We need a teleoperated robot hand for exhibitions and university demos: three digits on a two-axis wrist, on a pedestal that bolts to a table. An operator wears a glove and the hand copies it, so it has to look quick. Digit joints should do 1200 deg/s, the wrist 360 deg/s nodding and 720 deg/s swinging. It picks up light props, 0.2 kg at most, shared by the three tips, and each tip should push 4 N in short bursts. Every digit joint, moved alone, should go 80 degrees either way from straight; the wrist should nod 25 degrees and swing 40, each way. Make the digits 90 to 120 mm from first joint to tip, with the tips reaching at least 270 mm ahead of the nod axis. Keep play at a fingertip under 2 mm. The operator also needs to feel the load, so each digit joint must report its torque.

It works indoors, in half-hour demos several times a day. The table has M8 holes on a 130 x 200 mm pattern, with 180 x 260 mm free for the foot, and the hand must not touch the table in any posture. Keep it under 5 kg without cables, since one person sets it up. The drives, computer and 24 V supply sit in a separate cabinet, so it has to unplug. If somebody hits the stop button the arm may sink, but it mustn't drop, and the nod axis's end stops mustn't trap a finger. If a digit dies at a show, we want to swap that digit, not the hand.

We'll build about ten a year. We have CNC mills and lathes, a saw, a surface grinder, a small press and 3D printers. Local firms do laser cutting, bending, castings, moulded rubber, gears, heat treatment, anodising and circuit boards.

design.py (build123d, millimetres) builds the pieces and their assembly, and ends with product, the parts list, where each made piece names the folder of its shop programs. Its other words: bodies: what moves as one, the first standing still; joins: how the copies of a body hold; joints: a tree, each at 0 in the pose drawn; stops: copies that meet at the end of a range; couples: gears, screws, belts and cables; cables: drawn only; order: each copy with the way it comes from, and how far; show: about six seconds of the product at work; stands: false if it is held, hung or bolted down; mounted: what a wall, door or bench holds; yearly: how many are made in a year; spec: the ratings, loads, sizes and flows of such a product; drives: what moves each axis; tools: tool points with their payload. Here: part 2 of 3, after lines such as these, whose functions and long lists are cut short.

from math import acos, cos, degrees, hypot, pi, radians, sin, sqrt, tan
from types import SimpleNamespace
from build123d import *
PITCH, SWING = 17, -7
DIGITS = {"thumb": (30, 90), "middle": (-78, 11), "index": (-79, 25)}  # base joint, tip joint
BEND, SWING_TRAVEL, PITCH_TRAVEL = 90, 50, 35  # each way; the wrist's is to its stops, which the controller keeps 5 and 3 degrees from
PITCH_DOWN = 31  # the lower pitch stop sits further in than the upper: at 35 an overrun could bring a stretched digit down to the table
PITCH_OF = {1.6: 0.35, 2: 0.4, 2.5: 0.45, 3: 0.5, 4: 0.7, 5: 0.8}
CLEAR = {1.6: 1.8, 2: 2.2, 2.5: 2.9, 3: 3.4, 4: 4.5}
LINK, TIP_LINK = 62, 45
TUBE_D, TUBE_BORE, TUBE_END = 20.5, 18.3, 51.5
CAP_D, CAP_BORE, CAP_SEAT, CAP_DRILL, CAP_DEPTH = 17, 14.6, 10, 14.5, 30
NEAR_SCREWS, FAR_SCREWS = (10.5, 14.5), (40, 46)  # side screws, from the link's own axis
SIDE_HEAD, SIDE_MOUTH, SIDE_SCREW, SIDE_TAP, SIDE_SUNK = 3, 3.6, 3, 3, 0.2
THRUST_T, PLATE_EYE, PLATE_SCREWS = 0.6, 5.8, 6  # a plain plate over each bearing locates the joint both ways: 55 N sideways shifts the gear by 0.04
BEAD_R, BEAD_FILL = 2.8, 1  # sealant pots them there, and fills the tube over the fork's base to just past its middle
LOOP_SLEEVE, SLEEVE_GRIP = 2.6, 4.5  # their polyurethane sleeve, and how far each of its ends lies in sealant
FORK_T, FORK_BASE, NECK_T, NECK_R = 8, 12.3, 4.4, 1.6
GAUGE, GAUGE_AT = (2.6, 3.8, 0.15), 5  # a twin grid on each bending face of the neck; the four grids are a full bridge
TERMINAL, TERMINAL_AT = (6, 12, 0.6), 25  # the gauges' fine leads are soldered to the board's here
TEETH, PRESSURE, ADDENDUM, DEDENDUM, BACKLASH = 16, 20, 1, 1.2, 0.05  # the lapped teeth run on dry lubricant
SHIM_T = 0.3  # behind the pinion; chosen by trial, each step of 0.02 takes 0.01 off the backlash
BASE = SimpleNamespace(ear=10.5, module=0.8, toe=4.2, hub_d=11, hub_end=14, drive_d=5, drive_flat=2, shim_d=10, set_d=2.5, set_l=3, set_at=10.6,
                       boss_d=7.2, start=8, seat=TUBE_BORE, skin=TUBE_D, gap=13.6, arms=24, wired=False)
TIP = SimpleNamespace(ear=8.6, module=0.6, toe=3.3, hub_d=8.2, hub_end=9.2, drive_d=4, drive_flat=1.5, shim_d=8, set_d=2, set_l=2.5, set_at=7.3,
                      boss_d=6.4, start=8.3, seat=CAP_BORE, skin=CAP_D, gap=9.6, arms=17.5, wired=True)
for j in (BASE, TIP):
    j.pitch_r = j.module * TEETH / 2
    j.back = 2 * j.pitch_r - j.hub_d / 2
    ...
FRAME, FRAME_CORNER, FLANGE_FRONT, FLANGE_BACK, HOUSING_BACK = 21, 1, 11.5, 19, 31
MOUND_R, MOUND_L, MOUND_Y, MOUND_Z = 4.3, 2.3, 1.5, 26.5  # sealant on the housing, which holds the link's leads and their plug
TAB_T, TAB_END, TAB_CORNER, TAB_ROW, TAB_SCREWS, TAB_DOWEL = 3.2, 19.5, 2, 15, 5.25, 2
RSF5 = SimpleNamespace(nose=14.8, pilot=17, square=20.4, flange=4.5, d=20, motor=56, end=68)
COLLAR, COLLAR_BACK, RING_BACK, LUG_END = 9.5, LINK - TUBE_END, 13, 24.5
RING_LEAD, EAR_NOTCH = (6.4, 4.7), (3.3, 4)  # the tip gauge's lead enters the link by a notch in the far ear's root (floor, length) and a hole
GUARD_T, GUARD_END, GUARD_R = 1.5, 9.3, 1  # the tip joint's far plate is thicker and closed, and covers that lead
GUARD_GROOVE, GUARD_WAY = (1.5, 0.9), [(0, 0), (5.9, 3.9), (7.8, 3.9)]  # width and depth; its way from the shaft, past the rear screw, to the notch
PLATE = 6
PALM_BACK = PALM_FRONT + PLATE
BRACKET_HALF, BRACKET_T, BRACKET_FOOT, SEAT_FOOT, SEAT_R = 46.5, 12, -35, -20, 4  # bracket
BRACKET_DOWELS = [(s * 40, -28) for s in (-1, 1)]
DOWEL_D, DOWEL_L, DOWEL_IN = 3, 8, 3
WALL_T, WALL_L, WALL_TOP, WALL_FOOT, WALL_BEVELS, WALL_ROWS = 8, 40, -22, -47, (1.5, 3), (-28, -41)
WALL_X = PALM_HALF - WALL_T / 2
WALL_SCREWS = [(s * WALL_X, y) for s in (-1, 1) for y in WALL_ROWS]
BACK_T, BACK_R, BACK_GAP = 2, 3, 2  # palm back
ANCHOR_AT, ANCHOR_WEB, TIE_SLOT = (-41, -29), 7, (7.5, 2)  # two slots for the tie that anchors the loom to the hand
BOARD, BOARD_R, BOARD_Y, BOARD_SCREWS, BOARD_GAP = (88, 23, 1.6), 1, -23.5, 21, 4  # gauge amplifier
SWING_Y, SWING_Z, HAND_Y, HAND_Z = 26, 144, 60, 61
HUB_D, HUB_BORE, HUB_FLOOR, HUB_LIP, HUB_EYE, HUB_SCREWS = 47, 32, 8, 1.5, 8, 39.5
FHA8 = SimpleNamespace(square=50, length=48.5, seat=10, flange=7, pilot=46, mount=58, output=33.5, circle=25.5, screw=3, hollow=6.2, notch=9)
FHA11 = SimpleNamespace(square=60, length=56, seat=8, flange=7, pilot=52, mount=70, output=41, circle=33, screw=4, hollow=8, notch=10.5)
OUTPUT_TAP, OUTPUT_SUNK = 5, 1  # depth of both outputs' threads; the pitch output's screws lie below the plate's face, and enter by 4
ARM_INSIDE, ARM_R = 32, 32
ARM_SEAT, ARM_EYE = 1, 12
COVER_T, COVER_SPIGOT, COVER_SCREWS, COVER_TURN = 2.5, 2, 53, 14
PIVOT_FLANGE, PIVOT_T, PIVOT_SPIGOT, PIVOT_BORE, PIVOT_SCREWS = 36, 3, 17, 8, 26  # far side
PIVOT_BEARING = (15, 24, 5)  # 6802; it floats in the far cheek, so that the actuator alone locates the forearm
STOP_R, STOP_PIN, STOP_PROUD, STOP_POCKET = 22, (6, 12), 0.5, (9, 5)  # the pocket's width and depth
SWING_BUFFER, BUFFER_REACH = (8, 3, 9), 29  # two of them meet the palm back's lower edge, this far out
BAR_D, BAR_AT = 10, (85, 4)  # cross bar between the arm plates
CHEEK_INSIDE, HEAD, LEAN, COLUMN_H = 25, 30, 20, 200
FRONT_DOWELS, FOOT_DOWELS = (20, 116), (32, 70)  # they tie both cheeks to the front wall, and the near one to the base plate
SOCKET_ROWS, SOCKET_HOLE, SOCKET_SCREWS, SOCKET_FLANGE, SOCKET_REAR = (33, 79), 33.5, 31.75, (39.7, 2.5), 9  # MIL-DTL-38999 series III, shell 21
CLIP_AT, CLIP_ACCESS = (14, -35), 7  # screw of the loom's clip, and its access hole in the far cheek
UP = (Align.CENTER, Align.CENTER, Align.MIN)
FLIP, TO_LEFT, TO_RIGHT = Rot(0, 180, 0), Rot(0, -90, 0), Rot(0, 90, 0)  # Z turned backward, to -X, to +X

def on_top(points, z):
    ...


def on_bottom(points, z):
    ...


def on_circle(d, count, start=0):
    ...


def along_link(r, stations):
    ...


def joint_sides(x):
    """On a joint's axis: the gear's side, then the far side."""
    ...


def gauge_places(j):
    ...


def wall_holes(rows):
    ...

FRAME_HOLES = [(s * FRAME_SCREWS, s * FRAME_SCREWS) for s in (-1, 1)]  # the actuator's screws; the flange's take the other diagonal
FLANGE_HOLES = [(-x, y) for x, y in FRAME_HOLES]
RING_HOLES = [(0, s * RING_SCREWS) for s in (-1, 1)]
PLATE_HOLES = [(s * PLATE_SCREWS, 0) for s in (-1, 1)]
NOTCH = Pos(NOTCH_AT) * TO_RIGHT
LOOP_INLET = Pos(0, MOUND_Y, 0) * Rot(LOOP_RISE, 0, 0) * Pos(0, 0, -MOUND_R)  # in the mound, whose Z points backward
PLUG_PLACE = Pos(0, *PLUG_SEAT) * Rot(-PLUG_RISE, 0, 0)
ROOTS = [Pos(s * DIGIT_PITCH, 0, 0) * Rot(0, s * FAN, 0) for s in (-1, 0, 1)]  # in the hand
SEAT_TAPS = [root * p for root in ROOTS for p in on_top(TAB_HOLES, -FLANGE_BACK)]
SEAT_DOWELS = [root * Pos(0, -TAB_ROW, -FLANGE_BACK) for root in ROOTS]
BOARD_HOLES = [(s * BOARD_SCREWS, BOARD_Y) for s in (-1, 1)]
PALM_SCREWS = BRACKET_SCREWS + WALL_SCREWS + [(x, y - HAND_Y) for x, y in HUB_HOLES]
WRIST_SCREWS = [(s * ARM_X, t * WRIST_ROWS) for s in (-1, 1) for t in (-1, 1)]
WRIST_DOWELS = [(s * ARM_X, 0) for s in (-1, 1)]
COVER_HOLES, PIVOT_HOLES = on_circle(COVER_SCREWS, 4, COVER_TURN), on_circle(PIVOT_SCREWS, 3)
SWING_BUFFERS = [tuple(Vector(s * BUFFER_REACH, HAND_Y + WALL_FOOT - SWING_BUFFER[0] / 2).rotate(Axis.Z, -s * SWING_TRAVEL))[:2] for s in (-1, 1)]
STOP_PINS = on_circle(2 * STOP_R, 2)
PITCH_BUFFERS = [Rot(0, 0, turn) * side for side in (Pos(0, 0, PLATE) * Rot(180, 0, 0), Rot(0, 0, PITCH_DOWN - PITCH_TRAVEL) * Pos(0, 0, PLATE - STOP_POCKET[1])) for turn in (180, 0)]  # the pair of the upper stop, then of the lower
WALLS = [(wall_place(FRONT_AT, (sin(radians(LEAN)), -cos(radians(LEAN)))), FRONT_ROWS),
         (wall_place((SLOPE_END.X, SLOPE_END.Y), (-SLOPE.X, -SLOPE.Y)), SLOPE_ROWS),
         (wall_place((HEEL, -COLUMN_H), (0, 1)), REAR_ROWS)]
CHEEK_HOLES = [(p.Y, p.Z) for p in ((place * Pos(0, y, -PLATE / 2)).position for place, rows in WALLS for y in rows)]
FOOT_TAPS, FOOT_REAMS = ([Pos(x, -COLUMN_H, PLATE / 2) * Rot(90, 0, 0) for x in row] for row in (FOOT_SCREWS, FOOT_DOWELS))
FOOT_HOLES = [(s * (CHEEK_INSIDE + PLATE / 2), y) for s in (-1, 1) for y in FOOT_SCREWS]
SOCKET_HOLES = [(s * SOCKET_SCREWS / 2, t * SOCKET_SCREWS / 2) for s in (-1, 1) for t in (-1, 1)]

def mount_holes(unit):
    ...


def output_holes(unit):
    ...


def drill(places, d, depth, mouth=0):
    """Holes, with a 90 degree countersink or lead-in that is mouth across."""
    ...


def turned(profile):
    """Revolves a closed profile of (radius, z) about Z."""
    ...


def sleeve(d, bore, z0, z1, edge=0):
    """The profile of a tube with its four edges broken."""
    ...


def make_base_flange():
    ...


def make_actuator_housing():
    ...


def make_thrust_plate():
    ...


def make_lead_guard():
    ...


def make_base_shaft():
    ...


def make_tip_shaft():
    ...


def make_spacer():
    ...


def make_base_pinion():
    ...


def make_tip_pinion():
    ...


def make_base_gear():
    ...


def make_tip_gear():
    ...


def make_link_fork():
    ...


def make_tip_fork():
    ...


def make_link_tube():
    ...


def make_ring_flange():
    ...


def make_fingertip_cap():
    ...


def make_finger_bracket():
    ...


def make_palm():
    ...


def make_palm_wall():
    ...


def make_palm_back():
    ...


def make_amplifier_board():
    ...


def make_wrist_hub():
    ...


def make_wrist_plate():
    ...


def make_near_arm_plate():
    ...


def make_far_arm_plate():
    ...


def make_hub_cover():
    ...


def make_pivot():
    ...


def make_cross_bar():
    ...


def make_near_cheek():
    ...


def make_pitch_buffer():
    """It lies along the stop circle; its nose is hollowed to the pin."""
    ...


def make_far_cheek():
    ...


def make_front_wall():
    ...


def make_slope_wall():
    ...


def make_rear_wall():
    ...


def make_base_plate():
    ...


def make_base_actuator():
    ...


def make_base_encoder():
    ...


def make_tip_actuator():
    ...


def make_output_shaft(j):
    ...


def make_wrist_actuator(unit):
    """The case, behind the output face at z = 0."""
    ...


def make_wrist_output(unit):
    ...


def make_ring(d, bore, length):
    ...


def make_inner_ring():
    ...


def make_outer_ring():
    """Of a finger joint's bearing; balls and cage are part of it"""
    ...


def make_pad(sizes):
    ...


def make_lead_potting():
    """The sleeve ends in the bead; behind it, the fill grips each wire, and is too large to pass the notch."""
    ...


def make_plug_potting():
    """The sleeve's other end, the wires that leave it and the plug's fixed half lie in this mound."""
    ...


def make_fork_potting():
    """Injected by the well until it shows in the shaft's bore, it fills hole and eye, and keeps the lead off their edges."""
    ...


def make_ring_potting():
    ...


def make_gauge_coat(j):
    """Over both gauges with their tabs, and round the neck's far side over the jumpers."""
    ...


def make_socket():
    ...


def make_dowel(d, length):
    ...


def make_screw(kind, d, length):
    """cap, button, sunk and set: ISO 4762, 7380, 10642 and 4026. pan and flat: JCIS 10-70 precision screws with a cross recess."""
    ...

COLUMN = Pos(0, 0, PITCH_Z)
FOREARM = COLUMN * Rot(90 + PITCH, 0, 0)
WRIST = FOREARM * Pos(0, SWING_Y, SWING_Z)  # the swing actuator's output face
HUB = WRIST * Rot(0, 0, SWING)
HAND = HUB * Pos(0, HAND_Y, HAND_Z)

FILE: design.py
PITCH_CASE = COLUMN * Pos(-ARM_INSIDE - ARM_SEAT, 0, 0) * TO_LEFT
PITCH_OUTPUT = FOREARM * Pos(-ARM_INSIDE - ARM_SEAT, 0, 0) * TO_LEFT
NEAR_ARM, FAR_ARM = (FOREARM * Pos(x, 0, 0) * TO_LEFT for x in (-ARM_INSIDE, ARM_INSIDE + PLATE))
NEAR_CHEEK, FAR_CHEEK = (COLUMN * Plane.YZ.offset(x).location for x in (-CHEEK_INSIDE - PLATE, CHEEK_INSIDE))
WRIST_PLATE = WRIST * Pos(0, 0, -FHA8.seat)
PALM = HAND * Pos(0, 0, -PALM_BACK)
PALM_REAR = PALM * Pos(0, 0, -WALL_L - BACK_T)
AMPLIFIER = PALM * Pos(0, BOARD_Y, -BRACKET_T - BOARD_GAP) * FLIP
SOCKETS = [COLUMN * WALLS[2][0] * Pos(0, y, 0) for y in SOCKET_ROWS]


def finger_joint(name, sizes, fixed, angle, on):
    """fixed: the ears' frame; link: the bent link's; drive: the pinion's, turned to mesh with the link's gear."""
    return SimpleNamespace(name=name, j=sizes, angle=angle, on=on, fixed=fixed, link=fixed * Rot(angle, 0, 0), drive=fixed * Rot(0, 0, 180 / TEETH - angle) * FLIP)


BASES = [finger_joint(f"{name} base", BASE, HAND * root, pose[0], "hand") for (name, pose), root in zip(DIGITS.items(), ROOTS)]
TIPS = [finger_joint(f"{name} tip", TIP, base.link * Pos(0, 0, LINK), pose[1], f"{base.name} link") for (name, pose), base in zip(DIGITS.items(), BASES)]
JOINTS = BASES + TIPS
PLATED = [(0, q) for q in JOINTS] + [(1, q) for q in BASES]  # the sides that have a thrust plate; a tip joint's far side has the lead guard


def within(frame, places, lift=0):
    return [frame * p * Pos(0, 0, lift) for p in places]


def set_screw_place(q):
    return q.drive * Pos(q.j.drive_flat + q.j.set_l, 0, q.j.set_at) * TO_RIGHT


# ---- Loom. A route is a list of stations (body, point); a bundle's strands lie round its route
BLUE_D, BLACK_D, LEAD_D, WIRE_D, GAUGE_WIRE_D, JUMPER_D, PIGTAIL_D = 7, 4.5, 3.8, 1.3, 0.6, 0.25, 1
WRAP_PITCH, WRAP_EDGE = 8, 0.9
LOOM_RINGS, LOOM_START, LOOM_TWIST = (8.3, 10.2, 2.6), 120, 20  # radii of the blue, outer and inner black strands; degrees at the first station, and from one to the next
BRANCH_RINGS, BRANCH_STARTS = (5.3, 7.2), (300, 140)
CONNECTOR_D, CONNECTOR_L, PLUG = 8.2, 18, (9, 4.6, 9)
TIES = {"Loom tie": (24.6, 4.8), "Branch tie": (18.6, 3.6), "Lead tie": (7, 2.5)}  # bundle, strap width
SLEEVE_D, SLEEVE_BORE, CLIP_T, CLIP_W = 27, 25.5, 0.8, 10
DIVE_AT, DIVE_R, DIVE_LEGS = (SLEEVE_D / 2 + CLIP_T - CHEEK_INSIDE, -12, -15), 37, (48, 32)  # the sleeve's bend under the pitch actuator; its upright and level legs


def route(body, frame, *points):
    return [(body, (frame * Pos(*p)).position) for p in points]


def held(body, frame, *heights):
    """Stations where a route is held straight along a frame's Z; they carry their heading."""
    return [(body, (frame * Pos(0, 0, z)).position, Plane(frame).z_dir) for z in heights]


def heading(stations, k):
    """The way a route runs at a station."""
    _, here, *fixed = stations[k]
    if fixed:
        return fixed[0]
    back = here - stations[k - 1][1] if k else stations[1][1] - here
    ahead = stations[k + 1][1] - here if k + 1 < len(stations) else back
    return (back.normalized() * ahead.length + ahead.normalized() * back.length).normalized()


def strand(stations, radius, angle=0, twist=0):
    laid, across = [], Vector(1, 0, 0)
    for k, (body, point, *fixed) in enumerate(stations):
        along = heading(stations, k)
        across = (across - along * across.dot(along)).normalized()
        turn = radians(angle + k * twist)
        laid.append((body, point + (across * cos(turn) + along.cross(across) * sin(turn)) * radius, *fixed))
    return laid


def astride(stations, k, turn=0):
    """The frame of something that sits round a route at a station; its X points upward."""
    along = heading(stations, k)
    return Plane(stations[k][1], x_dir=Vector(0, 0, 1) - along * along.Z, z_dir=along).location * Rot(0, 0, turn)


DIVE = COLUMN * Plane(DIVE_AT, x_dir=(0, -1, 0), z_dir=(1, 0, 0)).location
LOOP = (route("frame", COLUMN, (-2, 50, -86), (-7, 40, -64))
        + route("frame", DIVE, (-DIVE_LEGS[1], DIVE_R, 0), *[(*p, 0) for p in on_circle(2 * DIVE_R, 8)[2::-1]], (DIVE_R, -DIVE_LEGS[0] / 2, 0), (DIVE_R, -DIVE_LEGS[0], 0))
        + route("forearm", FOREARM, (-20, 67, 28), (-40, 78, 17), (-62, 79, 8), (-86, 69, 4), (-109, 49, 9), (-123, 24, 21), (-125, 3, 39), (-117, -8, 58), (-101, -8, 74)))
BRANCHES = [route("forearm", FOREARM, (-74, 6, 84)) + route("hand", HAND, (-63, -52, -91), (-58, -33, -85), (-54, -14, -82)),  # to the tip actuators
            route("forearm", FOREARM, (-78, -2, 98)) + route("hand", HAND, (-62, -63, -78), (-57, -43, -73))]  # to the base actuators; at any swing it passes the forearm's corners 3 clear
MOUNDS = [q.fixed * Pos(x, FRAME / 2, -MOUND_Z) * Rot(0, turn, 0) for q, (x, turn) in zip(BASES, ((-3, 190), (4, 160), (4, 160)))]
PLUGS = [mound * PLUG_PLACE for mound in MOUNDS]
TERMINALS = [q.fixed * Pos(FRAME / 2, 0, -TERMINAL_AT) * TO_RIGHT for q in BASES]
ARCHES = [route("hand", HAND, (-53, 0, -78), (-49, 11, -68), (-42, 17, -57), (-36, 18, -46)),
          route("hand", HAND, (-47, 5, -83), (-33, 18, -79), (-15, 26, -67), (-1, 26, -57), (6.5, 21, -46)),
          route("hand", HAND, (-48, 2, -91), (-34, 14, -88), (-3, 29, -78), (16, 34, -68), (30, 31, -58), (36.5, 22, -47))]
DROPS = [route("hand", HAND, (-52, -23, -66), (-46, -9, -52)) + route("hand", BASES[0].fixed, (-RSF5.d / 2, -1, -42)),
         route("hand", HAND, (-48, -21, -73), (-42, 2, -72), (-38, 18, -64), (-25, 24, -54), (-11, 20, -47)) + route("hand", BASES[1].fixed, (-3.4, 9.4, -44)),
         route("hand", HAND, (-44, -21, -77), (-37, 1, -78), (-26, 15, -73), (-8, 20, -64), (10, 21, -54), (21, 18, -47)) + route("hand", BASES[2].fixed, (-1.7, 9.8, -44))]
TO_SIGNAL = route("frame", COLUMN, (0, 60, -106)) + route("frame", SOCKETS[1], (0, 0, -SOCKET_REAR))
TO_MOTORS = route("frame", COLUMN, (0, 50, -125), (0, 59, -155)) + route("frame", SOCKETS[0], (0, 0, -SOCKET_REAR))
SWING_MOTOR = route("forearm", FOREARM, (2, 47, 42), (-8, 66, 21), (-22, 88, 11), (-24, 104, 26), (-18, 101, 45), (-6, 85, 52), (5, 62, 62), (6, 45, 80), (6, 40, SWING_Z - FHA8.length))
SWING_ENCODER = route("forearm", FOREARM, (5, 54, 35), (-3, 75, 35), (-2, 91, 44), (9.5, 100, 53), (12.5, 101.5, 56))
SWING_WIRES = SWING_ENCODER[-1:] + route("forearm", FOREARM, (17, 103, 62), (21, 101, 71), (21, 88, 84), (16, 68, 96), (10, SWING_Y + FHA8.square / 2, 104))


def encoder_strand(k):
    """From the signal socket to the hand; k = 0 to 2 serve the tip actuators, 3 to 5 the base actuators."""
    angle = LOOM_START + 60 * k
    return (strand(TO_SIGNAL, LOOM_RINGS[0], -angle)[::-1] + strand(LOOP, LOOM_RINGS[0], angle, LOOM_TWIST),
            strand(BRANCHES[k // 3], BRANCH_RINGS[0], BRANCH_STARTS[k // 3] + 120 * k))


def motor_strand(k):
    angle = LOOM_START + 60 * k + 30
    return (strand(TO_MOTORS, BLACK_D + 0.5, -angle)[::-1] + strand(LOOP, LOOM_RINGS[1 + k % 2], angle, LOOM_TWIST)
            + strand(BRANCHES[k // 3], BRANCH_RINGS[1], BRANCH_STARTS[k // 3] + 120 * k + 60))


def stacked(stations, side):
    """The upper or lower of two leads that are tied together."""
    return [(body, (astride(stations, k) * Pos(side * LEAD_D / 2, 0, 0)).position) for k, (body, _) in enumerate(stations)]


def last_leg(k, side):
    """A motor's or encoder's lead over the hand, to a tip plug or a base actuator."""
    if k < 3:
        return stacked(ARCHES[k], side) + route("hand", PLUGS[k], (side * LEAD_D / 2, 0, PLUG[2]))
    return strand(DROPS[k - 3], side * LEAD_D / 2)[:-2] + route("hand", BASE_PLUGS[k - 3], (side * LEAD_D / 2, 0, 0))


BASE_PLUGS = [astride(drop, len(drop) - 2, 90) * Pos(0, 0, -PLUG[2] / 2) for drop in DROPS]
WRIST_LEADS = [  # diameter, route, the station of its connector in the pedestal
    (5, strand(TO_MOTORS, 10)[::-1] + strand(LOOP[:7], 16.5) + SWING_MOTOR, 3),
    (3.5, strand(TO_SIGNAL, 11)[::-1] + strand(LOOP[:7], 16, 20) + SWING_ENCODER, 3),
    (5, strand(TO_MOTORS, 9, 30)[::-1] + route("frame", COLUMN, (19, 40, -92), (19, 35, -70), (19, 24, -50), (19, 15, -FHA11.square / 2)), 3),
    (5, strand(TO_SIGNAL, 9, 40)[::-1] + route("frame", COLUMN, (18, 59, -88), (18, 45, -64), (13, 29, -44), (11, 21, -FHA11.square / 2)), 3)]
WRIST_CONNECTORS = [Plane(stations[k][1], z_dir=heading(stations, k)).location for _, stations, k in WRIST_LEADS]
CONNECTOR_AT = [2, 2, 2, 0, 0, 0]  # the station of its branch where each blue cable ends
CONNECTORS = [Plane(encoder_strand(k)[1][n][1], z_dir=heading(BRANCHES[k // 3], n)).location for k, n in enumerate(CONNECTOR_AT)]
TIE_PLACES = {"Loom tie": [("forearm", astride(LOOP, 13, 330)), *[("forearm", astride(LOOP, 16, 50) * Pos(0, 0, z)) for z in (-8, 1)]],
              "Branch tie": [("hand", astride(BRANCHES[0], 1, 20)), ("hand", astride(BRANCHES[0], 3, 20))],
              "Lead tie": [*[("hand", astride(ARCHES[k], n)) for k, n in ((0, 3), (1, 3), (2, 2), (2, 4))], ("forearm", astride(SWING_ENCODER, 3))]}


def make_tie(bundle, width):
    with BuildPart() as part:
        turned(sleeve(bundle + width / 2, bundle, -width / 2, width / 2))
        with Locations((bundle / 2 + 0.1, 0, 0)):
            Box(1.2 * width, 1.5 * width, 1.6 * width, align=(Align.MIN, Align.CENTER, Align.CENTER))
    return part.part


def round_about(*circles):
    """What a tie encloses when it is drawn tight round circles (x, y, radius)."""
    with BuildSketch(mode=Mode.PRIVATE) as sketch:
        for x, y, r in circles:
            with Locations((x, y)):
                Circle(r)
        make_hull()
    return sketch.sketch


def make_band(enclosed, head):
    width = TIES["Loom tie"][1]
    with BuildPart() as part:
        with BuildSketch():
            add(enclosed)
            offset(amount=width / 4)
            add(enclosed, mode=Mode.SUBTRACT)
        extrude(amount=width / 2, both=True)
        with Locations(head):
            Box(1.2 * width, 1.5 * width, 1.6 * width, align=(Align.MIN, Align.CENTER, Align.CENTER))
    return part.part


def make_anchor_tie():
    """Through the palm back: round both branches behind it and the amplifier's cable in front of it."""
    web, r = ANCHOR_WEB / 2, LEAD_D / 2
    with BuildSketch() as enclosed:
        add(round_about((-16.3, -25.5, 10.8), (-8.3, -14, 8.6), (-16.7, -8.6, 3.3), (0.5 - web, -2, 0.5), (web - 0.5, -2, 0.5)))
        with Locations((0, -2)):
            Rectangle(2 * web, 2 + BACK_T + r, align=(Align.CENTER, Align.MIN))
        with Locations((0, BACK_T + r)):
            SlotOverall(2 * web, 2 * r)
    return make_band(enclosed.sketch, Pos(-27.2, -25.5) * Rot(0, 0, 180))


def make_sleeve_tie():
    """It binds the swing actuator's two cables to the loom's sleeve."""
    return make_band(round_about((0, 0, SLEEVE_D / 2), (16.4, 1.6, 2.6), (14.4, 6.8, 1.9)), Pos(19.1, 1.6))


def make_loom_sleeve():
    """It gathers the loom where it dives between the arm plates into the pedestal."""
    with BuildPart() as part:
        with BuildSketch(Plane.XZ):
            with Locations((DIVE_R, 0)):
                Circle(SLEEVE_D / 2)
                Circle(SLEEVE_BORE / 2, mode=Mode.SUBTRACT)
        revolve(axis=Axis.Z, revolution_arc=90)
        for end, leg in zip((part.faces().filter_by(Plane.XZ)[0], part.faces().filter_by(Plane.YZ)[0]), DIVE_LEGS):
            extrude(end, leg)
    return part.part


def make_loom_clip():
    r, tab = SLEEVE_D / 2, CLIP_AT[1] - DIVE_AT[2] + DIVE_R
    with BuildPart() as part:
        with BuildSketch():
            Circle(r + CLIP_T)
            with Locations((-r - CLIP_T, 0)):
                Rectangle(2 * CLIP_T, tab + 4, align=(Align.MIN, Align.MIN))
            Circle(r, mode=Mode.SUBTRACT)
        extrude(amount=CLIP_W / 2, both=True)
        drill([Pos(CLIP_T - r, tab, 0) * TO_RIGHT], CLEAR[3], 2 * CLIP_T)
    return part.part


def make_connector():
    with BuildPart() as part:
        Cylinder(CONNECTOR_D / 2, CONNECTOR_L)
        chamfer(part.edges().filter_by(GeomType.CIRCLE), 0.7)
    return part.part


def make_plug():
    with BuildPart() as part:
        Box(*PLUG, align=UP)
        fillet(part.edges().filter_by(Axis.Z), 1.5)
    return part.part


if __name__ == "__main__":
    base_flange, housing, thrust_plate, lead_guard, spacer = make_base_flange(), make_actuator_housing(), make_thrust_plate(), make_lead_guard(), make_spacer()
    base_shaft, base_pinion, base_gear, link_fork, link_tube = make_base_shaft(), make_base_pinion(), make_base_gear(), make_link_fork(), make_link_tube()
    tip_shaft, tip_pinion, tip_gear, tip_fork, cap = make_tip_shaft(), make_tip_pinion(), make_tip_gear(), make_tip_fork(), make_fingertip_cap()
    ring_flange, palm_wall, gauge, socket = make_ring_flange(), make_palm_wall(), make_pad(GAUGE), make_socket()
    base_actuator, base_encoder, base_output = make_base_actuator(), make_base_encoder(), make_output_shaft(BASE)
    tip_actuator, tip_output = make_tip_actuator(), make_output_shaft(TIP)
    base_shim, tip_shim = (make_ring(j.shim_d, j.drive_d, SHIM_T) for j in (BASE, TIP))
    base_set_screw, tip_set_screw = (make_screw("set", j.set_d, j.set_l) for j in (BASE, TIP))
    inner_ring, outer_ring, board_spacer = make_inner_ring(), make_outer_ring(), make_ring(5, 2.7, BOARD_GAP)
    tab_dowel, dowel = make_dowel(TAB_DOWEL, DOWEL_L), make_dowel(DOWEL_D, DOWEL_L)
    plate_screw, guard_screw, ring_screw = (make_screw("pan", 1.6, length) for length in (3, 4, 6))
    side_screw, stop_pin, pitch_buffer = make_screw("flat", 2, SIDE_SCREW), make_dowel(*STOP_PIN), make_pitch_buffer()
    cap_2x8, cap_2x12, cap_3x12, cap_4x12 = (make_screw("cap", *size) for size in ((2, 8), (2, 12), (3, 12), (4, 12)))
    sunk_3x8, sunk_3x12, sunk_3x16, sunk_4x8, sunk_4x12 = (make_screw("sunk", *size) for size in ((3, 8), (3, 12), (3, 16), (4, 8), (4, 12)))
    plug_potting, ring_potting, fork_potting = make_plug_potting(), make_ring_potting(), make_fork_potting()
    base_coat, tip_coat = make_gauge_coat(BASE), make_gauge_coat(TIP)
    potting, terminal, swing_buffer = make_lead_potting(), make_pad(TERMINAL), make_ring(*SWING_BUFFER)
    button_25x10, button_3x8, button_3x12, button_3x14, button_4x8 = (make_screw("button", *size) for size in ((2.5, 10), (3, 8), (3, 12), (3, 14), (4, 8)))
    pivot_bearing = Pos(CHEEK_INSIDE + PLATE, 0, 0) * TO_LEFT
    assembly = Compound(children=[
        Pos() * make_base_plate(),  # Base plate-1
        NEAR_CHEEK * make_near_cheek(),  # Near cheek-1
        FAR_CHEEK * make_far_cheek(),  # Far cheek-1
        COLUMN * WALLS[0][0] * make_front_wall(),  # Front wall-1
        COLUMN * WALLS[1][0] * make_slope_wall(),  # Slope wall-1
        COLUMN * WALLS[2][0] * make_rear_wall(),  # Rear wall-1
        *[p * sunk_3x12 for p in within(NEAR_CHEEK, on_bottom(CHEEK_HOLES, 0)) + within(FAR_CHEEK, on_top(CHEEK_HOLES, PLATE))],  # Cheek screw
        *[p * sunk_3x16 for p in on_bottom(FOOT_HOLES, 0)],  # Foot screw
        *[p * dowel for p in within(COLUMN * WALLS[0][0], wall_holes(FRONT_DOWELS), DOWEL_IN - DOWEL_L)],  # Cheek dowel
        *[p * dowel for p in within(NEAR_CHEEK, FOOT_REAMS, DOWEL_IN - DOWEL_L)],  # Foot dowel
        *[p * pitch_buffer for p in within(FAR_CHEEK, PITCH_BUFFERS)],  # Pitch buffer
        SOCKETS[0] * socket,  # Motor socket-1
        SOCKETS[1] * socket,  # Signal socket-1
        *[p * button_3x8 for s in SOCKETS for p in within(s, on_top(SOCKET_HOLES, SOCKET_FLANGE[1]))],  # Socket screw
        PITCH_CASE * make_wrist_actuator(FHA11),  # Pitch actuator-1
        PITCH_OUTPUT * make_wrist_output(FHA11),  # Pitch output-1
        *[p * cap_4x12 for p in within(PITCH_CASE, on_bottom(mount_holes(FHA11), -FHA11.seat - FHA11.flange))],  # Pitch mount screw
        COLUMN * pivot_bearing * make_ring(PIVOT_BEARING[1], 18.4, PIVOT_BEARING[2]),  # Pivot bearing outer-1
        FOREARM * pivot_bearing * make_ring(17.9, PIVOT_BEARING[0], PIVOT_BEARING[2]),  # Pivot bearing inner-1
        NEAR_ARM * make_near_arm_plate(),  # Near arm plate-1
        FAR_ARM * make_far_arm_plate(),  # Far arm plate-1
        *[p * sunk_4x8 for p in within(NEAR_ARM, on_top(output_holes(FHA11), PLATE - OUTPUT_SUNK))],  # Pitch output screw
        NEAR_ARM * Pos(0, 0, PLATE) * make_hub_cover(),  # Hub cover-1
        *[p * sunk_3x8 for p in within(NEAR_ARM, on_top(COVER_HOLES, PLATE + COVER_T))],  # Cover screw
        FAR_ARM * make_pivot(),  # Pivot-1

        *[p * stop_pin for p in within(FAR_ARM, on_top(STOP_PINS, -STOP_PROUD))],  # Stop pin
        *[p * button_4x8 for p in within(FAR_ARM, on_bottom(PIVOT_HOLES, -PIVOT_T))],  # Pivot screw
        NEAR_ARM * Pos(*BAR_AT, -ARM_INSIDE) * make_cross_bar(),  # Cross bar-1
        *[p * sunk_4x12 for p in within(NEAR_ARM, on_top([BAR_AT], PLATE)) + within(FAR_ARM, on_bottom([BAR_AT], 0))],  # Bar screw
        WRIST_PLATE * make_wrist_plate(),  # Wrist plate-1
        *[p * dowel for p in within(WRIST_PLATE, on_top(WRIST_DOWELS, DOWEL_IN - DOWEL_L))],  # Wrist dowel
        *[p * button_3x12 for p in within(WRIST_PLATE, on_top(WRIST_SCREWS, PLATE))],  # Wrist screw
        *[p * swing_buffer for p in within(WRIST_PLATE, on_top(SWING_BUFFERS, PLATE))],  # Swing buffer
        *[p * button_3x14 for p in within(WRIST_PLATE, on_top(SWING_BUFFERS, PLATE + SWING_BUFFER[2]))],  # Swing buffer screw
        WRIST * make_wrist_actuator(FHA8),  # Swing actuator-1
        HUB * make_wrist_output(FHA8),  # Swing output-1
        *[p * cap_3x12 for p in within(WRIST, on_bottom(mount_holes(FHA8), -FHA8.seat - FHA8.flange))],  # Swing mount screw
        HUB * make_wrist_hub(),  # Wrist hub-1
        *[p * cap_3x12 for p in within(HUB, on_top(output_holes(FHA8), HUB_FLOOR))],  # Hub screw
        PALM * make_palm(),  # Palm-1
        *[p * sunk_3x12 for p in within(PALM, on_top(PALM_SCREWS, PLATE))],  # Palm screw
        HAND * make_finger_bracket(),  # Finger bracket-1
        *[p * dowel for p in within(PALM, on_top(BRACKET_DOWELS, DOWEL_IN - DOWEL_L))],  # Palm dowel
        *[PALM * Pos(s * WALL_X, 0, -WALL_L / 2) * turn * palm_wall for s, turn in ((-1, FLIP), (1, Pos()))],  # Palm wall
        PALM_REAR * make_palm_back(),  # Palm back-1
        *[p * button_3x8 for p in within(PALM_REAR, on_bottom(WALL_SCREWS, 0))],  # Back screw
        AMPLIFIER * make_amplifier_board(),  # Amplifier board-1
        *[p * board_spacer for p in within(PALM, on_bottom(BOARD_HOLES, -BRACKET_T))],  # Board spacer
        *[p * button_25x10 for p in within(PALM, on_bottom(BOARD_HOLES, -BRACKET_T - BOARD_GAP - BOARD[2]))],  # Board screw
        *[p * tab_dowel for p in within(HAND, SEAT_DOWELS, DOWEL_IN - DOWEL_L)],  # Tab dowel
        *[p * sunk_3x12 for p in within(HAND, SEAT_TAPS, TAB_T)],  # Tab screw
        *[q.fixed * base_flange for q in BASES],  # Base flange
        *[q.fixed * Pos(0, 0, -HOUSING_BACK) * housing for q in BASES],  # Actuator housing
        *[p * cap_2x12 for q in BASES for p in within(q.fixed, on_top(FLANGE_HOLES, -FLANGE_FRONT))],  # Flange screw
        *[p * cap_2x8 for q in BASES for p in within(q.fixed, on_bottom(FRAME_HOLES, -HOUSING_BACK - RSF5.flange))],  # Actuator screw
        *[q.fixed * FLIP * base_actuator for q in BASES],  # Base actuator
        *[q.fixed * FLIP * base_encoder for q in BASES],  # Base encoder
        *[q.drive * base_output for q in BASES],  # Base output
        *[q.drive * Pos(0, 0, BASE.hub_end) * base_shim for q in BASES],  # Base shim
        *[q.drive * base_pinion for q in BASES],  # Base pinion
        *[set_screw_place(q) * base_set_screw for q in BASES],  # Base set screw
        *[q.link * TO_LEFT * base_gear for q in BASES],  # Base gear
        *[q.link * TO_LEFT * base_shaft for q in BASES],  # Base shaft
        *[q.link * link_fork for q in BASES],  # Link fork
        *[q.link * link_tube for q in BASES],  # Link tube
        *[q.link * potting for q in BASES],  # Lead potting
        *[p * side_screw for q in BASES for p in within(q.link, along_link(TUBE_D / 2, NEAR_SCREWS + FAR_SCREWS), -SIDE_SUNK)],  # Tube screw
        *[q.fixed * ring_flange for q in TIPS],  # Ring flange
        *[p * ring_screw for q in TIPS for p in within(q.fixed, on_top(RING_HOLES, -COLLAR))],  # Ring screw
        *[q.fixed * FLIP * tip_actuator for q in TIPS],  # Tip actuator
        *[q.drive * tip_output for q in TIPS],  # Tip output
        *[q.drive * Pos(0, 0, TIP.hub_end) * tip_shim for q in TIPS],  # Tip shim
        *[q.drive * tip_pinion for q in TIPS],  # Tip pinion
        *[set_screw_place(q) * tip_set_screw for q in TIPS],  # Tip set screw
        *[q.link * TO_LEFT * tip_gear for q in TIPS],  # Tip gear
        *[q.link * TO_LEFT * tip_shaft for q in TIPS],  # Tip shaft
        *[q.link * tip_fork for q in TIPS],  # Tip fork
        *[q.link * cap for q in TIPS],  # Fingertip cap
        *[p * side_screw for q in TIPS for p in within(q.link, along_link(CAP_D / 2, NEAR_SCREWS), -SIDE_SUNK)],  # Cap screw
        *[q.link * Pos(q.j.boss_end, 0, 0) * TO_RIGHT * spacer for q in JOINTS],  # Spacer
        *[q.link * Pos(TIP.middle, 0, 0) * fork_potting for q in TIPS],  # Fork potting
        *[q.fixed * ring_potting for q in TIPS],  # Ring potting
        *[p * plug_potting for p in MOUNDS],  # Plug potting
        *[p * gauge for q in JOINTS for p in within(q.link, gauge_places(q.j))],  # Strain gauge
        *[q.link * base_coat for q in BASES],  # Base gauge coat
        *[q.link * tip_coat for q in TIPS],  # Tip gauge coat
        *[p * terminal for p in TERMINALS],  # Gauge terminal
        *[p * inner_ring for q in JOINTS for p in within(q.link, joint_sides(q.j.stack))],  # Joint bearing inner
        *[p * outer_ring for q in JOINTS for p in within(q.fixed, joint_sides(q.j.stack))],  # Joint bearing outer
        *[q.fixed * joint_sides(q.j.ear)[side] * thrust_plate for side, q in PLATED],  # Thrust plate
        *[p * plate_screw for side, q in PLATED for p in within(q.fixed * joint_sides(q.j.ear)[side], on_top(PLATE_HOLES, THRUST_T))],  # Plate screw
        *[q.fixed * joint_sides(TIP.ear)[1] * lead_guard for q in TIPS],  # Lead guard
        *[p * guard_screw for q in TIPS for p in within(q.fixed * joint_sides(TIP.ear)[1], on_top(PLATE_HOLES, GUARD_T))],  # Guard screw
        *[p * tie for tie in [make_tie(*TIES["Loom tie"])] for _, p in TIE_PLACES["Loom tie"]],  # Loom tie
        *[p * tie for tie in [make_tie(*TIES["Branch tie"])] for _, p in TIE_PLACES["Branch tie"]],  # Branch tie
        *[p * tie for tie in [make_tie(*TIES["Lead tie"])] for _, p in TIE_PLACES["Lead tie"]],  # Lead tie
        DIVE * make_loom_sleeve(),  # Loom sleeve-1
        COLUMN * Pos(DIVE_AT[0], CLIP_AT[0], DIVE_AT[2] - DIVE_R) * Rot(90, 0, 0) * make_loom_clip(),  # Loom clip-1
        NEAR_CHEEK * Pos(*CLIP_AT, PLATE + 2 * CLIP_T) * make_screw("button", 3, 6),  # Clip screw-1
        *[p * connector for connector in [make_connector()] for p in CONNECTORS],  # Encoder connector
        *[p * connector for connector in [make_connector()] for p in WRIST_CONNECTORS],  # Wrist connector
        *[p * plug for plug in [make_plug()] for p in PLUGS],  # Tip plug
        *[p * plug for plug in [make_plug()] for p in BASE_PLUGS],  # Base plug
        PALM_REAR * Pos(*ANCHOR_AT) * Rot(90, 0, 0) * make_anchor_tie(),  # Anchor tie-1
        COLUMN * Pos(DIVE_AT) * Pos(0, -DIVE_R, 4) * make_sleeve_tie(),  # Sleeve tie-1
    ])


# ---- The product
def at(frame, x=0, y=0, z=0):
    return [round(v, 3) for v in (frame * Pos(x, y, z)).position]


def way(frame, x=0, y=0, z=0):
    return [round(v, 5) for v in (frame * Pos(x, y, z)).position - frame.position]


def copies(name, count, batch=0):
    """The names of a batch of copies: the second batch of four screws is Screw-5 to Screw-8."""
    return [f"{name}-{batch * count + k + 1}" for k in range(count)]


def one_each(batch, *names):
    return [f"{name}-{batch + 1}" for name in names]


def put(names, frame, x=0, y=0, z=0, travel=25):
    return {"put": names, "from": way(frame, x, y, z), "travel": travel}


def both_sides(names, frame, travel=8):
    half = len(names) // 2
    return [put(names[:half], frame, x=-1, travel=travel), put(names[half:], frame, x=1, travel=travel)]


def made(name, material, finish, **more):
    return {name: {"folder": name.lower().replace(" ", "_"), "material": material, "finish": finish, **more}}


def bought(what, finish, *names, **more):
    return {name: {"bought": what, "finish": finish, **more} for name in names}


def thread(d, start, end, male=False):
    return {"male": male, "d": d, "pitch": PITCH_OF[d], "from": start, "to": end}


def output_threads(unit):
    return [thread(unit.screw, [x, y, 0], [x, y, -OUTPUT_TAP]) for x, y in output_holes(unit)]


AL, AL_HARD = "aluminium 6061-T6", "aluminium 7075-T6"
GEAR_STEEL, SHAFT_STEEL, STAINLESS = "case-hardening steel 16MnCr5", "stainless steel 420", "stainless steel 303"
BLACK, BRIGHT, BLACK_STEEL = "black anodised", "aluminium", "blackened steel"
# The actuators' sizes and ratings are their types' as far as known, and need checking against the delivered units.
RSF5_NAME = "servo actuator Harmonic Drive RSF-5A-50, 24 V 2.3 A brushless motor with 50:1 strain wave gear and 500-line encoder"
RSF3_NAME = "servo actuator Harmonic Drive RSF-3B-50, 24 V 1.5 A brushless motor with 50:1 strain wave gear and 200-line encoder"
FHA8_NAME = "servo actuator Harmonic Drive FHA-8C-50, 24 V 3.3 A flat motor with 50:1 strain wave gear, cross roller bearing and encoder"
FHA11_NAME = "servo actuator Harmonic Drive FHA-11C-100, 24 V 5.6 A flat motor with 100:1 strain wave gear, cross roller bearing and encoder"

pieces = {}
for name in ("Base plate", "Near cheek", "Far cheek", "Front wall", "Slope wall", "Rear wall", "Near arm plate", "Far arm plate", "Hub cover", "Cross bar",
             "Wrist plate", "Palm", "Finger bracket", "Palm wall", "Actuator housing", "Link tube", "Fingertip cap"):
    pieces |= made(name, AL, BLACK)
for name in ("Base flange", "Ring flange", "Link fork", "Tip fork", "Lead guard"):
    pieces |= made(name, AL_HARD, BLACK)
for name in ("Base pinion", "Tip pinion", "Base gear", "Tip gear"):
    pieces |= made(name, GEAR_STEEL, "steel")
for name in ("Base shaft", "Tip shaft"):
    pieces |= made(name, SHAFT_STEEL, "stainless steel")
for name in ("Spacer", "Pivot"):
    pieces |= made(name, STAINLESS, "stainless steel")
pieces |= {
    **made("Wrist hub", AL, BRIGHT),
    **made("Palm back", "aluminium 5052-H32", BLACK),
    **made("Thrust plate", "stainless spring steel 301", BLACK_STEEL),
    **made("Pitch buffer", "TPU", "black rubber"),  # 95 Shore A
    **made("Amplifier board", "FR4", "green plastic"),
    **bought(RSF5_NAME, BRIGHT, "Base actuator", grams=55.6),
    **bought(RSF5_NAME, "black plastic", "Base encoder", grams=8),
    **bought(RSF5_NAME, "steel", "Base output", grams=2.4),
    **bought(RSF3_NAME, BRIGHT, "Tip actuator", grams=29.9, threads=[thread(1.6, [x, y, RING_BACK], [x, y, RING_BACK + 4]) for x, y in RING_HOLES]),
    **bought(RSF3_NAME, "steel", "Tip output", grams=1.1),
    **bought(FHA8_NAME, BRIGHT, "Swing actuator", grams=330),
    **bought(FHA8_NAME, "steel", "Swing output", grams=70, threads=output_threads(FHA8)),
    **bought(FHA11_NAME, BRIGHT, "Pitch actuator", grams=510),
    **bought(FHA11_NAME, "steel", "Pitch output", grams=110, threads=output_threads(FHA11)),
    **bought("miniature ball bearing NMB L-940, open, 4x9x2.5", "steel", "Joint bearing inner", "Joint bearing outer", material="bearing steel 100Cr6"),
    **bought("BEARING 6802", "steel", "Pivot bearing inner", "Pivot bearing outer"),
    **bought("precision shim washer 5x10x0.3, from a set in steps of 0.02", "steel", "Base shim", material="spring steel"),
    **bought("precision shim washer 4x8x0.3, from a set in steps of 0.02", "steel", "Tip shim", material="spring steel"),
    **bought("foil strain gauge for aluminium, two parallel 1000 ohm grids, matched to 0.1 %", "#b8792a plastic", "Strain gauge", material="PET"),
    **bought("bondable solder terminal strip for strain gauges, 8 pads, coated after soldering", "black plastic", "Gauge terminal", material="PET"),
    **bought("bead of polyurethane sealant", "black rubber", "Lead potting", "Plug potting", "Ring potting", "Fork potting", material="rubber"),
    **bought("protective coating for strain gauges, non-corrosive RTV silicone", "dark grey rubber", "Base gauge coat", "Tip gauge coat", material="silicone"),
    **bought("polyurethane stop sleeve 8 x 9, 90 Shore A, on a steel core, bore 3", "black rubber", "Swing buffer", material="TPU"),
    **bought("circular panel socket D38999/20 shell 21, keyed, 41 contacts 7.5 A", BLACK, "Motor socket", grams=45),
    **bought("circular panel socket D38999/20 shell 21, keyed, 79 contacts 5 A", BLACK, "Signal socket", grams=45),
    **bought("nylon cable tie 4.8 x 140", "black plastic", "Loom tie", "Anchor tie", "Sleeve tie", material="PA6"),
    **bought("nylon cable tie 3.6 x 100", "black plastic", "Branch tie", material="PA6"),
    **bought("nylon cable tie 2.5 x 60", "black plastic", "Lead tie", material="PA6"),
    **bought("braided cable sleeve 25", "black fabric", "Loom sleeve", material="fabric"),
    **bought("P-clip 27 x 10", BLACK_STEEL, "Loom clip", material="mild steel S235"),
    **bought("keyed in-line connector, 8 contacts, in heat-shrink sleeve", "black rubber", "Encoder connector", material="PA6"),
    **bought("keyed in-line connector, 8 contacts 7.5 A, in heat-shrink sleeve", "black rubber", "Wrist connector", material="PA6"),
    **bought("keyed micro plug and socket, 12 contacts 3 A", "black plastic", "Tip plug", "Base plug", material="PA6"),
    **bought("hardened dowel pin ISO 8734 6x12", "steel", "Stop pin", material="bearing steel 100Cr6"),
    **bought("nylon spacer 2.7x5x4", "white plastic", "Board spacer", material="PA6"),
    **bought("JCIS 10-70 pan head screw M1.6x3, cross recess", "stainless steel", "Plate screw", material="stainless steel 304", threads=[thread(1.6, [0, 0, 0], [0, 0, -3], True)]),
    **bought("JCIS 10-70 pan head screw M1.6x4, cross recess", "stainless steel", "Guard screw", material="stainless steel 304", threads=[thread(1.6, [0, 0, 0], [0, 0, -4], True)]),
    **bought("JCIS 10-70 pan head screw M1.6x6, cross recess", "stainless steel", "Ring screw", material="stainless steel 304", threads=[thread(1.6, [0, 0, 0], [0, 0, -6], True)]),
    **bought("JCIS 10-70 flat head screw M2x3, cross recess", "stainless steel", "Tube screw", "Cap screw", material="stainless steel 304", threads=[thread(2, [0, 0, -0.6], [0, 0, -SIDE_SCREW], True)]),
    **bought("ISO4026 M2.5x3", BLACK_STEEL, "Base set screw"),
    **bought("ISO4026 M2x2.5", BLACK_STEEL, "Tip set screw"),
    **bought("ISO4762 M2x8", BLACK_STEEL, "Actuator screw"),
    **bought("ISO4762 M2x12", BLACK_STEEL, "Flange screw"),
    **bought("ISO4762 M3x12", BLACK_STEEL, "Swing mount screw", "Hub screw"),
    **bought("ISO4762 M4x12", BLACK_STEEL, "Pitch mount screw"),
    **bought("ISO10642 M3x8", BLACK_STEEL, "Cover screw"),
    **bought("ISO10642 M3x12", BLACK_STEEL, "Cheek screw", "Palm screw", "Tab screw"),
    **bought("ISO10642 M4x8", BLACK_STEEL, "Pitch output screw"),
    **bought("ISO10642 M4x12", BLACK_STEEL, "Bar screw"),
    **bought("ISO10642 M3x16", BLACK_STEEL, "Foot screw"),
    **bought("ISO7380 M2.5x10", BLACK_STEEL, "Board screw"),
    **bought("ISO7380 M3x6", BLACK_STEEL, "Clip screw"),
    **bought("ISO7380 M3x8", BLACK_STEEL, "Socket screw", "Back screw"),
    **bought("ISO7380 M3x12", BLACK_STEEL, "Wrist screw"),
    **bought("ISO7380 M3x14", BLACK_STEEL, "Swing buffer screw"),
    **bought("ISO7380 M4x8", BLACK_STEEL, "Pivot screw"),
    **bought("ISO2338 2x8", "steel", "Tab dowel"),
    **bought("ISO2338 3x8", "steel", "Wrist dowel", "Palm dowel", "Cheek dowel", "Foot dowel"),
}

bodies = {
    "frame": ["Base plate-1"],
    "forearm": [*one_each(0, "Pitch output", "Pivot bearing inner", "Near arm plate", "Far arm plate", "Hub cover", "Pivot", "Cross bar", "Wrist plate", "Swing actuator"),
                *copies("Stop pin", 2), *copies("Pitch output screw", 6), *copies("Cover screw", 4), *copies("Pivot screw", 3), *copies("Bar screw", 2), *copies("Wrist dowel", 2),
                *copies("Wrist screw", 4), *copies("Swing mount screw", 4), *copies("Swing buffer", 2), *copies("Swing buffer screw", 2)],
    "hand": [*one_each(0, "Swing output", "Wrist hub", "Palm", "Finger bracket", "Palm back", "Amplifier board"), *copies("Hub screw", 6), *copies("Palm screw", 10),
             *copies("Palm dowel", 2), *copies("Palm wall", 2), *copies("Back screw", 4), *copies("Board spacer", 2), *copies("Board screw", 2),
             *copies("Tab dowel", 3), *copies("Tab screw", 6)],
}
joints = [
    {"name": "wrist pitch", "type": "hinge", "on": "frame", "moves": "forearm", "at": at(COLUMN), "axis": [1, 0, 0], "range": [-PITCH_TRAVEL - PITCH, PITCH_DOWN - PITCH]},
    {"name": "wrist swing", "type": "hinge", "on": "forearm", "moves": "hand", "at": at(WRIST), "axis": way(WRIST, z=1), "range": [-SWING_TRAVEL - SWING, SWING_TRAVEL - SWING]},
]
drives = [
    {"joint": "wrist pitch", "by": ["Pitch actuator-1", "Pitch output-1"], "rated": 4.2, "peak": 11, "speed": 360, "brake": False},
    {"joint": "wrist swing", "by": ["Swing actuator-1", "Swing output-1"], "rated": 1.5, "peak": 3.3, "speed": 720, "brake": False},
]
stops = [{"joint": joint["name"], "at": end, "between": pair} for joint, pairs in (
    (joints[0], (["Stop pin-1", "Pitch buffer-1"], ["Stop pin-1", "Pitch buffer-3"])),
    (joints[1], (["Palm back-1", "Swing buffer-2"], ["Palm back-1", "Swing buffer-1"]))) for end, pair in zip(joint["range"], pairs)]
# Every screw goes in with medium thread locker. "glue" is epoxy at gauges, terminals and pitch buffers; sealant and gauge coats bond by themselves.
joins = [*[[name, "Far arm plate-1", "press"] for name in copies("Stop pin", 2)], *[[name, "Far cheek-1", "glue"] for name in copies("Pitch buffer", 4)],
         ["Pivot bearing inner-1", "Pivot-1", "press"], ["Loom sleeve-1", "Loom clip-1", "clamp"],
         ["Wrist dowel-1", "Near arm plate-1", "press"], ["Wrist dowel-2", "Far arm plate-1", "press"],
         *[[name, "Front wall-1", "press"] for name in copies("Cheek dowel", 4)], *[[name, "Near cheek-1", "press"] for name in copies("Foot dowel", 2)],
         *[[name, "Finger bracket-1", "press"] for name in copies("Palm dowel", 2) + copies("Tab dowel", 3)]]
couples, joint_steps = [], []

for n, q in enumerate(JOINTS):
    k, is_base = n % 3, q.j is BASE
    size = "Base" if is_base else "Tip"
    case, output, shim, pinion, set_screw, gear, shaft = one_each(k, *(f"{size} {part}" for part in ("actuator", "output", "shim", "pinion", "set screw", "gear", "shaft")))
    ears, fork, skin, potting = (one_each(k, "Base flange", "Link fork", "Link tube", "Lead potting") if is_base
                                 else one_each(k, "Ring flange", "Tip fork", "Fingertip cap", "Fork potting"))
    spacer, coat = f"Spacer-{n + 1}", f"{size} gauge coat-{k + 1}"
    plates = one_each(n, "Thrust plate") + (one_each(len(JOINTS) + k, "Thrust plate") if is_base else one_each(k, "Lead guard"))
    plate_screws = copies("Plate screw", 2, n) + (copies("Plate screw", 2, len(JOINTS) + k) if is_base else copies("Guard screw", 2, k))
    inner, outer, gauges = copies("Joint bearing inner", 2, n), copies("Joint bearing outer", 2, n), copies("Strain gauge", 2, n)
    skin_screws = copies("Tube screw", 8, k) if is_base else copies("Cap screw", 4, k)
    unit = [case, output] + (one_each(k, "Base encoder") if is_base else [])
    mounting = ([*one_each(k, "Actuator housing", "Base encoder", "Gauge terminal", "Plug potting"), *copies("Flange screw", 2, k), *copies("Actuator screw", 2, k)] if is_base
                else copies("Ring screw", 2, k) + one_each(k, "Ring potting"))
    bodies[q.on] += [ears, case, *mounting, *outer, *plates, *plate_screws]
    bodies[f"{q.name} link"] = [fork, skin, gear, shaft, spacer, *inner, *skin_screws, *gauges, coat, potting]
    bodies[f"{q.name} pinion"] = [pinion, output, shim, set_screw]
    # Each joint has its whole range; CURL_LIMIT ties the two of a digit together, and keeps its tip off the palm.
    joints += [{"name": q.name, "type": "hinge", "on": q.on, "moves": f"{q.name} link", "at": at(q.fixed), "axis": way(q.fixed, x=1), "range": [-BEND - q.angle, BEND - q.angle]},
               {"name": f"{q.name} drive", "type": "hinge", "on": q.on, "moves": f"{q.name} pinion", "at": at(q.fixed, z=-q.j.hub_end), "axis": way(q.fixed, z=-1)}]
    couples.append({"follows": f"{q.name} drive", "drive": q.name, "ratio": 1, "between": [pinion, gear]})
    drives.append({"joint": q.name, "by": [case, output], "rated": 0.29 if is_base else 0.07, "peak": 0.9 if is_base else 0.21, "speed": 1200, "brake": False})
    joins += [[gear, shaft, "press"], [fork, shaft, "press"], *[[name, fork, "glue"] for name in (*gauges, coat)], [potting, skin if is_base else fork, "glue"]]
    # After two screws an actuator comes out backward with its pinion, so the shim is tried, and changed, in the finished joint.
    drive = [{"put": unit}, put([shim], q.fixed, z=1), put([pinion], q.fixed, z=1), put([set_screw], q.drive, x=1, travel=8)]
    # Gear and fork, keyed to each other, go between the ears as one on a short pilot pin. The shaft drives it out, against an anvil that reaches through the far seat.
    # The hollow punch bears on the shaft's collar, and its flat keeps a tip shaft's eye in line with the fork.
    hinge = [{"group": f"{q.name} fork", "steps": [{"put": [fork]}, put(gauges[:1], q.link, y=-1, travel=8), put(gauges[1:], q.link, y=1, travel=8),
                                                   {"put": [coat], "in_place": "poured"}, put([gear], q.link, x=-1)]},
             put([f"@{q.name} fork"], q.fixed, z=1, travel=30), put([shaft], q.link, x=-1), put([spacer], q.link, x=1, travel=12),
             put([inner[0], outer[0]], q.fixed, x=-1, travel=8), put([inner[1], outer[1]], q.fixed, x=1, travel=8), *both_sides(plates, q.fixed), *both_sides(plate_screws, q.fixed)]
    if is_base:
        housing, terminal, plug, mound = one_each(k, "Actuator housing", "Gauge terminal", "Tip plug", "Plug potting")
        joins += [[terminal, housing, "glue"], [mound, housing, "glue"], [plug, mound, "glue"]]
        steps = [{"put": [housing]}, put([terminal], q.fixed, x=1, travel=8), put([ears], q.fixed, z=1), put(copies("Flange screw", 2, k), q.fixed, z=1, travel=35), *hinge,
                 {"group": f"{q.name} drive", "steps": drive}, put([f"@{q.name} drive"], q.fixed, z=-1, travel=35), put(copies("Actuator screw", 2, k), q.fixed, z=-1, travel=45)]
    else:
        joins.append([f"Ring potting-{k + 1}", ears, "glue"])
        # Before the plates go on, a thread is sucked through fork and shaft and draws the gauge lead after it. The lead is potted at both ends with the joint straight.
        steps = [*drive, put([ears], q.fixed, z=1, travel=30), put(copies("Ring screw", 2, k), q.fixed, z=1), *hinge,
                 *[{"put": [name], "in_place": "poured"} for name in (potting, f"Ring potting-{k + 1}")], put([skin], q.link, z=1), *both_sides(skin_screws, q.link)]
    joint_steps.append(steps)

digit_steps = []
for k, (name, q) in enumerate(zip(DIGITS, BASES)):
    tube_screws = copies("Tube screw", 8, k)
    near, far = (tube_screws[n:n + 2] + tube_screws[n + 4:n + 6] for n in (0, 2))
    # The tip plug passes through the empty tube, and its lead drops into the notch as the tube slides onto the fork.
    link_steps = [*joint_steps[k + 3], put(one_each(k, "Link tube"), q.link, z=-1, travel=45), *both_sides(far, q.link)]
    digit_steps += [{"group": name, "steps": [*joint_steps[k], {"group": f"{name} tip unit", "steps": link_steps}, put([f"@{name} tip unit"], q.link, z=1), *both_sides(near, q.link),
                                              put(one_each(k, "Tip plug"), q.fixed, y=1), *[{"put": [name], "in_place": "poured"} for name in one_each(k, "Lead potting", "Plug potting")]]},
                    {"put": [f"@{name}"], "path": [way(q.fixed, z=5), way(HAND, y=120)]}, put(copies("Tab screw", 2, k), q.fixed, z=1, travel=12.5)]


def wall_screws(n):
    """The cheek screws of a pedestal wall: near side, then far side."""
    first = sum(len(rows) for _, rows in WALLS[:n])
    return [name for side in (0, 1) for name in copies("Cheek screw", len(CHEEK_HOLES), side)[first:first + len(WALLS[n][1])]]


finger_pack = [  # it lifts out of the finished hand after two screws
    {"put": ["Finger bracket-1"]}, put(copies("Palm dowel", 2), HAND, z=1, travel=8),
    *[put(one_each(k, "Tab dowel"), q.fixed, z=1, travel=8) for k, q in enumerate(BASES)],
    put(copies("Board spacer", 2), HAND, z=-1), put(["Amplifier board-1"], HAND, z=-1), put(copies("Board screw", 2), HAND, z=-1),
    *digit_steps,
]
palm_steps = [
    {"put": ["Palm-1"]}, put(copies("Palm wall", 2), HAND, z=-1), put(copies("Palm screw", 6)[2:], HAND, z=1, travel=12.5),
    put(["Palm back-1"], HAND, z=-1), put(copies("Back screw", 4), HAND, z=-1),
]
order = [
    {"group": "column", "steps": [
        {"put": ["Near cheek-1"]}, put(copies("Foot dowel", 2), COLUMN, z=-1, travel=8),
        put(["Pitch actuator-1", "Pitch output-1"], COLUMN, x=1), put(copies("Pitch mount screw", 4), COLUMN, x=1, travel=60),
        {"group": "dowelled wall", "steps": [{"put": ["Front wall-1"]}, *both_sides(copies("Cheek dowel", 4), WALLS[0][0])]},
        put(["@dowelled wall"], COLUMN, x=1), put(["Far cheek-1"], COLUMN, x=1), *both_sides(wall_screws(0), COLUMN, 25),
        put(["Base plate-1"], COLUMN, z=-1), put(copies("Foot screw", len(FOOT_HOLES)), COLUMN, z=-1),
        put(copies("Pitch buffer", 4), COLUMN, x=1)]},
    {"put": ["@column"]},
    {"group": "near arm", "steps": [{"put": ["Near arm plate-1"]}, put(["Wrist dowel-1"], FOREARM, z=1), put(["Cross bar-1"], FOREARM, x=1), put(["Bar screw-1"], FOREARM, x=-1)]},
    put(["@near arm"], FOREARM, x=-1, travel=70), put(copies("Pitch output screw", 6), FOREARM, x=-1),
    put(["Hub cover-1"], FOREARM, x=-1), put(copies("Cover screw", 4), FOREARM, x=-1),
    {"group": "far arm", "steps": [{"put": ["Far arm plate-1"]}, put(["Wrist dowel-2"], FOREARM, z=1), put(copies("Stop pin", 2), FOREARM, x=1),
                                   put(["Pivot-1"], FOREARM, x=1), put(["Pivot bearing outer-1", "Pivot bearing inner-1"], FOREARM, x=-1)]},
    put(["@far arm"], FOREARM, x=1), put(["Bar screw-2"], FOREARM, x=1),
    {"group": "swing unit", "steps": [{"put": ["Wrist plate-1"]}, put(["Swing actuator-1", "Swing output-1"], WRIST, z=-1), put(copies("Swing mount screw", 4), WRIST, z=-1, travel=50)]},
    put(["@swing unit"], WRIST, z=1, travel=50), put(copies("Wrist screw", 4), WRIST, z=1), put(copies("Pivot screw", 3), FOREARM, x=1),
    put(copies("Swing buffer", 2), WRIST, z=1), put(copies("Swing buffer screw", 2), WRIST, z=1),
    put(["Wrist hub-1"], WRIST, z=1), put(copies("Hub screw", 6), WRIST, z=1, travel=55),
    {"group": "palm", "steps": palm_steps}, put(["@palm"], HAND, z=1, travel=70), put(copies("Palm screw", 10)[6:], HAND, z=1, travel=12.5),
    {"group": "finger pack", "steps": finger_pack}, {"put": ["@finger pack"], "path": [way(HAND, z=-4), way(HAND, y=120)]}, put(copies("Palm screw", 2), HAND, z=1, travel=12.5),
]


def gesture(seconds, pitch, swing, *bends):
    move = {"wrist pitch": pitch - PITCH, "wrist swing": swing - SWING}
    for base, tip, (first, second) in zip(BASES, TIPS, bends):
        move |= {base.name: first - base.angle, tip.name: second - tip.angle}
    return {"move": move, "seconds": seconds}


def cable(d, finish, stations):
    return {"d": d, "finish": finish, "through": [[body, [round(v, 2) for v in point], [round(v, 3) for v in heading(stations, k)]] for k, (body, point, *_) in enumerate(stations)]}


def wrapped(d, finish, stations):
    """A cable, and the edge of the spiral wrap that it wears on the hand."""
    run = [k for k, (body, _) in enumerate(stations) if body == "hand"]
    line = Edge.make_spline([stations[k][1] for k in run], [heading(stations, k) for k in run])
    quarters = round(4 * line.length / WRAP_PITCH)
    laid = [("hand", point) for point in line.positions([n / quarters for n in range(quarters + 1)])]
    return [cable(d, finish, stations[:run[0]] + laid[:-2:4] + laid[-1:]), cable(WRAP_EDGE, WRAP, strand(laid, (d - WRAP_EDGE / 3) / 2, 0, 90))]


CURLED_LOOP = [(19.8, 7.2, 6.4), (19.4, 12.8, 1.8), (15.9, 17.2, -2.9), (10.7, 19.7, -7.5), (5, 20, -12.2), (0.2, 18.3, -17.4)]
OPEN_LOOP = [(21.1, 18.1, -3.3), (20.9, 25.2, -4.6), (16, 29.7, -7.4), (9.6, 29.5, -10.7), (4.6, 25.5, -14.3), (2.2, 19.9, -18.3)]


def free_loop(k):
    """The sleeve, from end to end: out of the notch, round the end of the base joint, and down onto the housing."""
    q = BASES[k]
    return (held(f"{q.name} link", q.link * NOTCH, BEAD_R - SLEEVE_GRIP, BEAD_R) + route("hand", q.fixed, *(CURLED_LOOP if q.angle > 0 else OPEN_LOOP))
            + held("hand", MOUNDS[k] * LOOP_INLET, 0, SLEEVE_GRIP))


def from_gauges(q):
    """From the tabs of the gauge on the neck's back, over the fork's base."""
    return route(f"{q.name} link", q.link, *[(q.j.middle, y, z) for y, z in ((2.65, 4.6), (2.7, 5.2), (3.5, 6.7), (4.4, 8.2), (4.6, 9.5))])

def through_tip_joint(q):
    """Down the fork's neck and along the shaft's axis, where the joint only twists it; under the guard to the ear's notch, and into the link."""
    x, guard = TIP.middle, TIP.ear + GUARD_GROOVE[1] - GAUGE_WIRE_D / 2 - 0.1
    turn = [(x, 2.3 + y, 14.3 + z) for y, z in on_circle(4.6, 8)[:5]]
    eye = [(x + 2.4 - dx, 0, 2.4 - dz) for dx, dz in on_circle(4.8, 12)[:4]]
    out = [(guard - 2.2 + dx, 0.55 * (2.2 - r), -0.835 * (2.2 - r)) for r, dx in on_circle(4.4, 12)[:4]]
    return (route(f"{q.name} link", q.link, *turn, (x, 0, FORK_BASE), (x, 0, 3.5), *eye, (x + 3.5, 0, 0))
            + route(q.on, q.fixed, (guard - 3.2, 0, 0), *out, (guard, 2, -3), (guard - 0.1, 3.6, -5.4), (8.1, 4.2, -7.3), (6.8, 4.6, -8.8))
            + held(q.on, q.fixed * Pos(RING_LEAD) * FLIP, COLLAR_BACK, LUG_END))


def gauge_jumper(q):
    """Round the neck under its coat, from one gauge to the other."""
    r, x = (NECK_T + JUMPER_D) / 2 + GAUGE[2], q.j.boss_end
    half = [(q.j.middle + 1, r), (x - 0.7, r), (x - 0.3, r), (x + 0.3, r - 0.25), (x + 0.55, r - 0.85), (x + 0.55, 1)]
    return route(f"{q.name} link", q.link, *[(dx, y, GAUGE_AT) for dx, y in [(dx, -y) for dx, y in half] + half[::-1]])


def to_terminal(k, side):
    """Out of the mound, over the housing's edge."""
    return (route("hand", MOUNDS[k], (-2.2, 1.1, 1.2 - side / 2))
            + route("hand", TERMINALS[k], (2 - side / 2, 11.3, -0.8), (0.5 - side, 9.2, 1.2), (-2 - side / 2, 5.2, 1.2 - side / 4), (-1.5, side * 3 - (side > 0), TERMINAL[2] + GAUGE_WIRE_D / 2)))
